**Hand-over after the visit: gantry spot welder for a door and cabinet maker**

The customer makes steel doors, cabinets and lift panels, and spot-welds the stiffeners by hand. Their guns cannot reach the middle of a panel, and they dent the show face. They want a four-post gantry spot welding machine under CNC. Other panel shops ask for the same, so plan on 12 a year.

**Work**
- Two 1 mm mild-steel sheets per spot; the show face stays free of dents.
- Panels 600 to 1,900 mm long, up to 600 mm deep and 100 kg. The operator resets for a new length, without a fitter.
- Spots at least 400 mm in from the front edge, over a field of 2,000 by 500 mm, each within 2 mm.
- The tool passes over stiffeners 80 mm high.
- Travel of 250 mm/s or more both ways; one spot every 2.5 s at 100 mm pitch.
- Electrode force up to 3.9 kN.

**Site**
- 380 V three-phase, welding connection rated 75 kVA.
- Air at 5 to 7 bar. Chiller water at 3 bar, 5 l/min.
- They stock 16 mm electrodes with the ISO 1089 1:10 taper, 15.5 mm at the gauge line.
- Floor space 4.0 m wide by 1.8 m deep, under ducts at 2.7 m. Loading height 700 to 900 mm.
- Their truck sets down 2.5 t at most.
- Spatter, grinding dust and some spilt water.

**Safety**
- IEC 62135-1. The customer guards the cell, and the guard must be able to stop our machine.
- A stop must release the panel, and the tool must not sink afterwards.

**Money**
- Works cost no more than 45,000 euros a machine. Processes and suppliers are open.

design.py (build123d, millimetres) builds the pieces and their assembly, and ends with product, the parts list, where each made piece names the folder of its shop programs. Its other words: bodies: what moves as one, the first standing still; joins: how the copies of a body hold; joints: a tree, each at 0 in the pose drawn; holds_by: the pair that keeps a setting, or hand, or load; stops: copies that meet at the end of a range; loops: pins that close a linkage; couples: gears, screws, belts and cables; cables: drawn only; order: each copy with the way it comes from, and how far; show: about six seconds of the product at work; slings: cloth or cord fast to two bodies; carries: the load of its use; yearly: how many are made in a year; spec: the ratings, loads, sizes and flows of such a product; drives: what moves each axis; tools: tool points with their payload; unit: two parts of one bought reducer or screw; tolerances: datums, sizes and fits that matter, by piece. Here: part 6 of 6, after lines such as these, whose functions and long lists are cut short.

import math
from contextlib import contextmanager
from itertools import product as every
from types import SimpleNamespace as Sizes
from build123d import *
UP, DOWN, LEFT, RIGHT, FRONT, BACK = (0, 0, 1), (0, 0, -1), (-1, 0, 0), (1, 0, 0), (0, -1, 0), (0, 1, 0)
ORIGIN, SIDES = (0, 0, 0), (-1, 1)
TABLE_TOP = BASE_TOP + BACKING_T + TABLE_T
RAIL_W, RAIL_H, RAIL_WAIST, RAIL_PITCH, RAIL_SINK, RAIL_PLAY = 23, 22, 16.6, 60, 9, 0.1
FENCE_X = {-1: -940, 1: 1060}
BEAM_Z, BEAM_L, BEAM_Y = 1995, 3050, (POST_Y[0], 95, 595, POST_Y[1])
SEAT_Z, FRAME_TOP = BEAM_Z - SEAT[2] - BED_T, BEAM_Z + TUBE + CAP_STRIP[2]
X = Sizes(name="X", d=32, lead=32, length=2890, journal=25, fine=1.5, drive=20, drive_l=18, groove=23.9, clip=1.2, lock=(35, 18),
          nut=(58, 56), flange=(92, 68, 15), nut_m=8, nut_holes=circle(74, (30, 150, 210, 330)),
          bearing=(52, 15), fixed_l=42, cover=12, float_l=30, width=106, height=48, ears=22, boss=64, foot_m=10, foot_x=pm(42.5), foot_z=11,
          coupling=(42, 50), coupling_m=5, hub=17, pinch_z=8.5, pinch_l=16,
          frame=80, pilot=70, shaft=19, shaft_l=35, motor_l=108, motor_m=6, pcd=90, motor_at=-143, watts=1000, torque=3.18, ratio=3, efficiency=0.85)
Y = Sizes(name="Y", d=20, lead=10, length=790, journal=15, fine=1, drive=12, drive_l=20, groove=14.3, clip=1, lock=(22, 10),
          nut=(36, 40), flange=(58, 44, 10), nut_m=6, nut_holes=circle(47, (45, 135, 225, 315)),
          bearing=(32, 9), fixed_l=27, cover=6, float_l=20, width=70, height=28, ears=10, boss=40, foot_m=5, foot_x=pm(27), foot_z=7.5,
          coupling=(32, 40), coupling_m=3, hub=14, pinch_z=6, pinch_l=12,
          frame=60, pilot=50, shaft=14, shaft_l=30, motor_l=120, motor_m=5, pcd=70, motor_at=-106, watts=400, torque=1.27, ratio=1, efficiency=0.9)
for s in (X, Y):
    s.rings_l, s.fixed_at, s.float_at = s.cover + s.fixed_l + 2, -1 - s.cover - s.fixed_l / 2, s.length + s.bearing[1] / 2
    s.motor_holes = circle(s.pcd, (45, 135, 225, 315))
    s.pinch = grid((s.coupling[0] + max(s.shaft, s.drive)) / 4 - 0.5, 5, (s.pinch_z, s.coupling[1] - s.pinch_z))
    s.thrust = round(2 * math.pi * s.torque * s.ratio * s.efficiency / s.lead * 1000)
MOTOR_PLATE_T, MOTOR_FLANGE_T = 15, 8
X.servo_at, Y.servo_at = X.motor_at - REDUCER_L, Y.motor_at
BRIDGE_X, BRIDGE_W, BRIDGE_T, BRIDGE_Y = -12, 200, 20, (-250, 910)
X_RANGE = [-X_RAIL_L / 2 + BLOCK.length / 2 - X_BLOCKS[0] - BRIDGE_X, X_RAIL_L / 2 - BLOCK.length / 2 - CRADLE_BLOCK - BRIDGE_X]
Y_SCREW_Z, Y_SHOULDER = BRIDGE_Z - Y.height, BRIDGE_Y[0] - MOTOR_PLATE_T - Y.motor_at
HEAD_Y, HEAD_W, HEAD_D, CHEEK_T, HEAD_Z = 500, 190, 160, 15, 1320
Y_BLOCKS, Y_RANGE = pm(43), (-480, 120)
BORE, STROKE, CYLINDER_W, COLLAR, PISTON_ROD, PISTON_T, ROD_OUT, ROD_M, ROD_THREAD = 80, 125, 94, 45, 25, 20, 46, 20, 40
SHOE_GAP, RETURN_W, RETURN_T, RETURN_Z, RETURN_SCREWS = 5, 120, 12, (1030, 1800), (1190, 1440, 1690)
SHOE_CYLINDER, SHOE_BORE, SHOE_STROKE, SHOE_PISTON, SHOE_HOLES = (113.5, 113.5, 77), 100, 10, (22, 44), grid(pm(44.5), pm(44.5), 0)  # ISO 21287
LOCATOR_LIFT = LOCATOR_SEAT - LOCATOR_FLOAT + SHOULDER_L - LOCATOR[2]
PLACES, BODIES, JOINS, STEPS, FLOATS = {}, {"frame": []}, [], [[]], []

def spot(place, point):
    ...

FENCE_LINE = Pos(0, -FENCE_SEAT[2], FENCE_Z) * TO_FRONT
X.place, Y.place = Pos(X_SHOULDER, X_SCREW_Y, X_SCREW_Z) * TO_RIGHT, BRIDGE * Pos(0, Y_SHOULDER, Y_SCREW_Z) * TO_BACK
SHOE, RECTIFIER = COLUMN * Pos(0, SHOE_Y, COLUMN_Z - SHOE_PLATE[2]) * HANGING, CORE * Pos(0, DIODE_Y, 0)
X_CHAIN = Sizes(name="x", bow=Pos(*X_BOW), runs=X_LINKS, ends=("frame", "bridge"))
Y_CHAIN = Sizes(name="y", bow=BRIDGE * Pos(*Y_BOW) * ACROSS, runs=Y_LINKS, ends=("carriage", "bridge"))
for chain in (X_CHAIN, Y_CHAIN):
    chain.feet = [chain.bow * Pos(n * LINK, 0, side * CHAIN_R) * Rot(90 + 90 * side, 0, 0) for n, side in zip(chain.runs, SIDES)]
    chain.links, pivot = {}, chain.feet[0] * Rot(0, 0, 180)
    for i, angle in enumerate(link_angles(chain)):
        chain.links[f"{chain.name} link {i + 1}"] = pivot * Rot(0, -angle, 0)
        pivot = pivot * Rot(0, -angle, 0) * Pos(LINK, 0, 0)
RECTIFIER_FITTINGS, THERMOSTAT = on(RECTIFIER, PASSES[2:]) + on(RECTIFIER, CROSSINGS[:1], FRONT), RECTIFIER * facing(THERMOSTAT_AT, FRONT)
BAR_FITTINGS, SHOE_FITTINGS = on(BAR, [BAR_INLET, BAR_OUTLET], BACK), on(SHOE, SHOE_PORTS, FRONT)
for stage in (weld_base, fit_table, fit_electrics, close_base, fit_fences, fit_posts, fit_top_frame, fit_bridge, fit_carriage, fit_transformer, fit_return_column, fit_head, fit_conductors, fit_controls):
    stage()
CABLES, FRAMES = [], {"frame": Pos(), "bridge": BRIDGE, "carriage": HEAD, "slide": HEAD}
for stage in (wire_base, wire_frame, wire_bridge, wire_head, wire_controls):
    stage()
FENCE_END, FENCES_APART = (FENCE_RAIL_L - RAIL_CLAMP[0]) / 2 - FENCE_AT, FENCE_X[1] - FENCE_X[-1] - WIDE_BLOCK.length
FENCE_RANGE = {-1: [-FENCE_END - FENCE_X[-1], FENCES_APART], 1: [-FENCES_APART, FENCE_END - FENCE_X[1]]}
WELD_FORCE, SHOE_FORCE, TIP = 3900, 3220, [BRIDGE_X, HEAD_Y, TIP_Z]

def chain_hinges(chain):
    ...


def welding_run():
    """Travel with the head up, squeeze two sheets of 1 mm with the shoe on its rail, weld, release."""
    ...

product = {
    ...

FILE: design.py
    "joints": [
        {"name": "x", "type": "slide", "on": "frame", "moves": "bridge", "at": [BRIDGE_X, BEAM_Y[1], SEAT_Z - RAIL_H], "axis": RIGHT, "range": X_RANGE},
        {"name": "y", "type": "slide", "on": "bridge", "moves": "carriage", "at": [BRIDGE_X, HEAD_Y, Y_SCREW_Z], "axis": BACK, "range": Y_RANGE},
        {"name": "z", "type": "slide", "on": "carriage", "moves": "slide", "at": [BRIDGE_X, HEAD_Y, HEAD_Z], "axis": DOWN, "range": [0, STROKE]},  # a new tip meets the table at 110; the rest is reached as it wears
        {"name": "shoe", "type": "slide", "on": "bridge", "moves": "shoe", "at": spot(SHOE, (0, 0, SHOE_CYLINDER[2])), "axis": DOWN, "range": [0, SHOE_GAP]},
        {"name": "x screw", "type": "hinge", "on": "frame", "moves": "x screw", "at": spot(X.place, (0, 0, X.fixed_at)), "axis": RIGHT},
        {"name": "x rotor", "type": "hinge", "on": "frame", "moves": "x rotor", "at": spot(X.place, (0, 0, X.servo_at - MOTOR_FLANGE_T)), "axis": RIGHT},
        {"name": "y screw", "type": "hinge", "on": "bridge", "moves": "y screw", "at": spot(Y.place, (0, 0, Y.fixed_at)), "axis": BACK},
        *[{"name": name, "type": "slide", "on": "frame", "moves": name, "at": spot(FENCE_LINE, (FENCE_X[side], 0, RAIL_H)), "axis": RIGHT, "range": FENCE_RANGE[side],
           "holds_by": [f"Rail clamp screw-{i}", "Fence rail-1"]} for i, side, name in ((1, -1, "left fence"), (2, 1, "right fence"))],
        *[{"name": f.name, "type": "slide", "on": f.fence, "moves": f.name, "at": f.at, "axis": UP, "range": [0, LOCATOR_LIFT], "holds_by": "load"} for f in FLOATS],  # each falls back on the table, which sets its height
        *chain_hinges(X_CHAIN), *chain_hinges(Y_CHAIN),
    ],
    "loops": [{"between": [list(chain.links)[-1], chain.ends[1]], "at": spot(chain.feet[1], ORIGIN), "axis": spot(Rot(*chain.bow.orientation), BACK)} for chain in (X_CHAIN, Y_CHAIN)],
    "stops": [{"joint": joint, "at": at, "between": pair} for joint, at, *pair in (
        ("x", X_RANGE[0], "Long saddle-1", "Bridge buffer-1"), ("x", X_RANGE[1], "Long saddle-1", "Bridge buffer-2"),
        ("y", Y_RANGE[0], "Carriage-1", "Y buffer-1"), ("y", Y_RANGE[1], "Carriage-1", "Y buffer-2"),
        ("z", 0, "Piston rod-1", "Weld cylinder-1"), ("z", STROKE, "Piston rod-1", "Weld cylinder-1"),
        ("shoe", 0, "Shoe piston-1", "Shoe cylinder-1"), ("shoe", SHOE_GAP, "Contact pad-1", "Contact rail-1"),
        *[stop for f in FLOATS for stop in ((f.name, 0, f.block, "Copper table-1"), (f.name, LOCATOR_LIFT, f.block, f.screw))],
        ("left fence", FENCE_RANGE[-1][0], "Rail clamp-1", "Rail stop-1"), ("left fence", FENCES_APART, "Fence block-1", "Fence block-2"),
        ("right fence", -FENCES_APART, "Fence block-2", "Fence block-1"), ("right fence", FENCE_RANGE[1][1], "Rail clamp-2", "Rail stop-2"))],
    "couples": [{"follows": f"{s.name.lower()} screw", "drive": s.name.lower(), "ratio": -360 / s.lead, "between": [f"{s.name} ball screw-1", f"{s.name} ball nut-1"], "unit": True} for s in (X, Y)]
    + [{"follows": "x rotor", "drive": "x screw", "ratio": X.ratio, "between": ["Reducer input-1", "Reducer output-1"], "unit": True}],
    "drives": [
        {"joint": "x", "by": ["X servo-1", "X servo rotor-1"], "rated": X.thrust, "peak": 3 * X.thrust, "speed": 300},  # 1690 rpm at the motor, and 560 at the screw: 80% of its whirling speed
        {"joint": "y", "by": ["Y servo-1", "Y servo rotor-1"], "rated": Y.thrust, "peak": 3 * Y.thrust, "speed": 400},
        {"joint": "z", "by": ["Weld cylinder-1", "Piston rod-1"], "rated": WELD_FORCE, "peak": 4780, "speed": 200},  # 9560 mm2 at 4.1 and 5 bar
        {"joint": "shoe", "by": ["Shoe cylinder-1", "Shoe piston-1"], "rated": SHOE_FORCE, "peak": 3930, "speed": 50},  # 7854 mm2
    ],
    "tools": [{"on": "Electrode-1", "at": TIP, "payload_kg": 2}],  # the heaviest holder with its electrode; the work lies on the table
    "slings": [["Shunt-1", "carriage", "slide"], ["Return strap-1", "bridge", "shoe"]],
    # Supply rails
    #   380 V three-phase and neutral, 115 A at 50% duty, which heats as 81 A: gland, isolator, 100 A breaker, contactor, weld inverter (3 x 25 + 2 x 16 mm2)
    #   Earth, 16 mm2: to the gear plate, and from screws of their own there to the frame, the supply panel, the table's contact rail and, through the X chain, the transformer's cradle ("earth")
    #     and the return bar ("bond"), which earths the whole secondary with the shoe up (IEC 62135-1). Each servo has its earth core
    #   220 V, 10 A: contactor, 16 A breaker, line filter, the two servo drives (3 x 2.5 mm2); the 100 A breaker's fused tap feeds the 24 V supply
    #   24 V, 6.5 A rated and 2.7 A drawn: controller, safety relay, interface board (fused 2 A), and the logic and inputs of the two hubs through the fieldbus cable
    #   24 V for the three valves, 0.4 A: only through two instant contacts of the safety relay, "valves", the column hub, and cores of their own to the head hub
    #   500 V 1 kHz, 106 A continuous and 385 A peak: inverter, X chain, primary coil ("weld 1" and "weld 2", single cores of 25 mm2)
    #   9.6 V DC off load, 12 kA at 5% duty and 20 kA peak: rectifier block, copper band in the Y chain, terminal bar, shunt, angle bar, electrode bar, electrode, work, table, contact rail, shoe, return bar, busbar, centre tap
    #     75 kVA is the rating of inverter and coil; the weld timer holds the secondary to 2.7 kA rms, a spot of 0.1 s every 2 s
    # Loads and sensors: driver or input, and cable
    #   X servo, 6 A and 18 A peak: drive 1, "X motor" (4 x 1.5 mm2) and "X encoder" up the duct. Y servo, 2.8 A and 8.4 A peak: drive 2, "Y motor" and "Y encoder" through the X chain. Level axes need no brake
    #   Shoe valve and switch, thermostats of coil and rectifier, three Y switches: column hub, "signals" through the X chain. Stroke and boost valves, two reed switches: head hub, through the Y chain
    #     The inverter fires only with the shoe down, and X moves only with it up
    #   Three lamp tiers and the fan: the interface board's four BC817. Three X switches: through that board to the controller. Air pressure and water flow switches: controller inputs
    #   Button box and the pendant's two-channel emergency stop: safety relay; the pendant's data pairs go on to the controller. The relay at once drops the contactor, blocks the inverter, takes the torque
    #     off both servos and cuts the valves' 24 V, so that head and shoe lift. Its delayed contacts drop the dump valve ("dump") 1 s later: all air is let out, and the pilot check keeps the head up
    #   The gantry is unguarded: the fence or light curtain of the cell that it stands in is wired into the same relay
    # Air, set from 2.6 to 4.1 bar for 2.5 to 3.9 kN: filter regulator, dump valve, X chain, manifold, three valves, cylinders
    # Water, 3.5 l/min at 3 bar, 8 K warmer for 2 kW: manifold, X chain, rectifier block, both secondary turns, Y chain, band cooler, electrode, and back through the cooler
    "cables": CABLES,
    "order": STEPS[0],
    "show": welding_run(),
    "carries": [{"on": ["Copper table-1"], "newtons": 1000}],
    "spec": {
        "grams": 2000000,
        "size": [3465, None, 2410],
        "volts": 380,
        "watts": 75000,
        "flows": [{"of": "water", "bar": 3, "in": spot(inlet, ORIGIN), "out": spot(outlet, ORIGIN), "bore": bore} for (inlet, outlet), bore in ((RECTIFIER_FITTINGS, 5), (BAR_FITTINGS, 1))],
        "loads": [{"on": "Electrode-1", "newtons": WELD_FORCE, "way": UP, "at": TIP}, {"on": "Copper table-1", "newtons": WELD_FORCE, "way": DOWN, "at": [BRIDGE_X, HEAD_Y, TABLE_TOP]},
                  {"on": "Shoe plate-1", "newtons": SHOE_FORCE, "way": UP, "at": spot(SHOE, ORIGIN)}],
    },
}
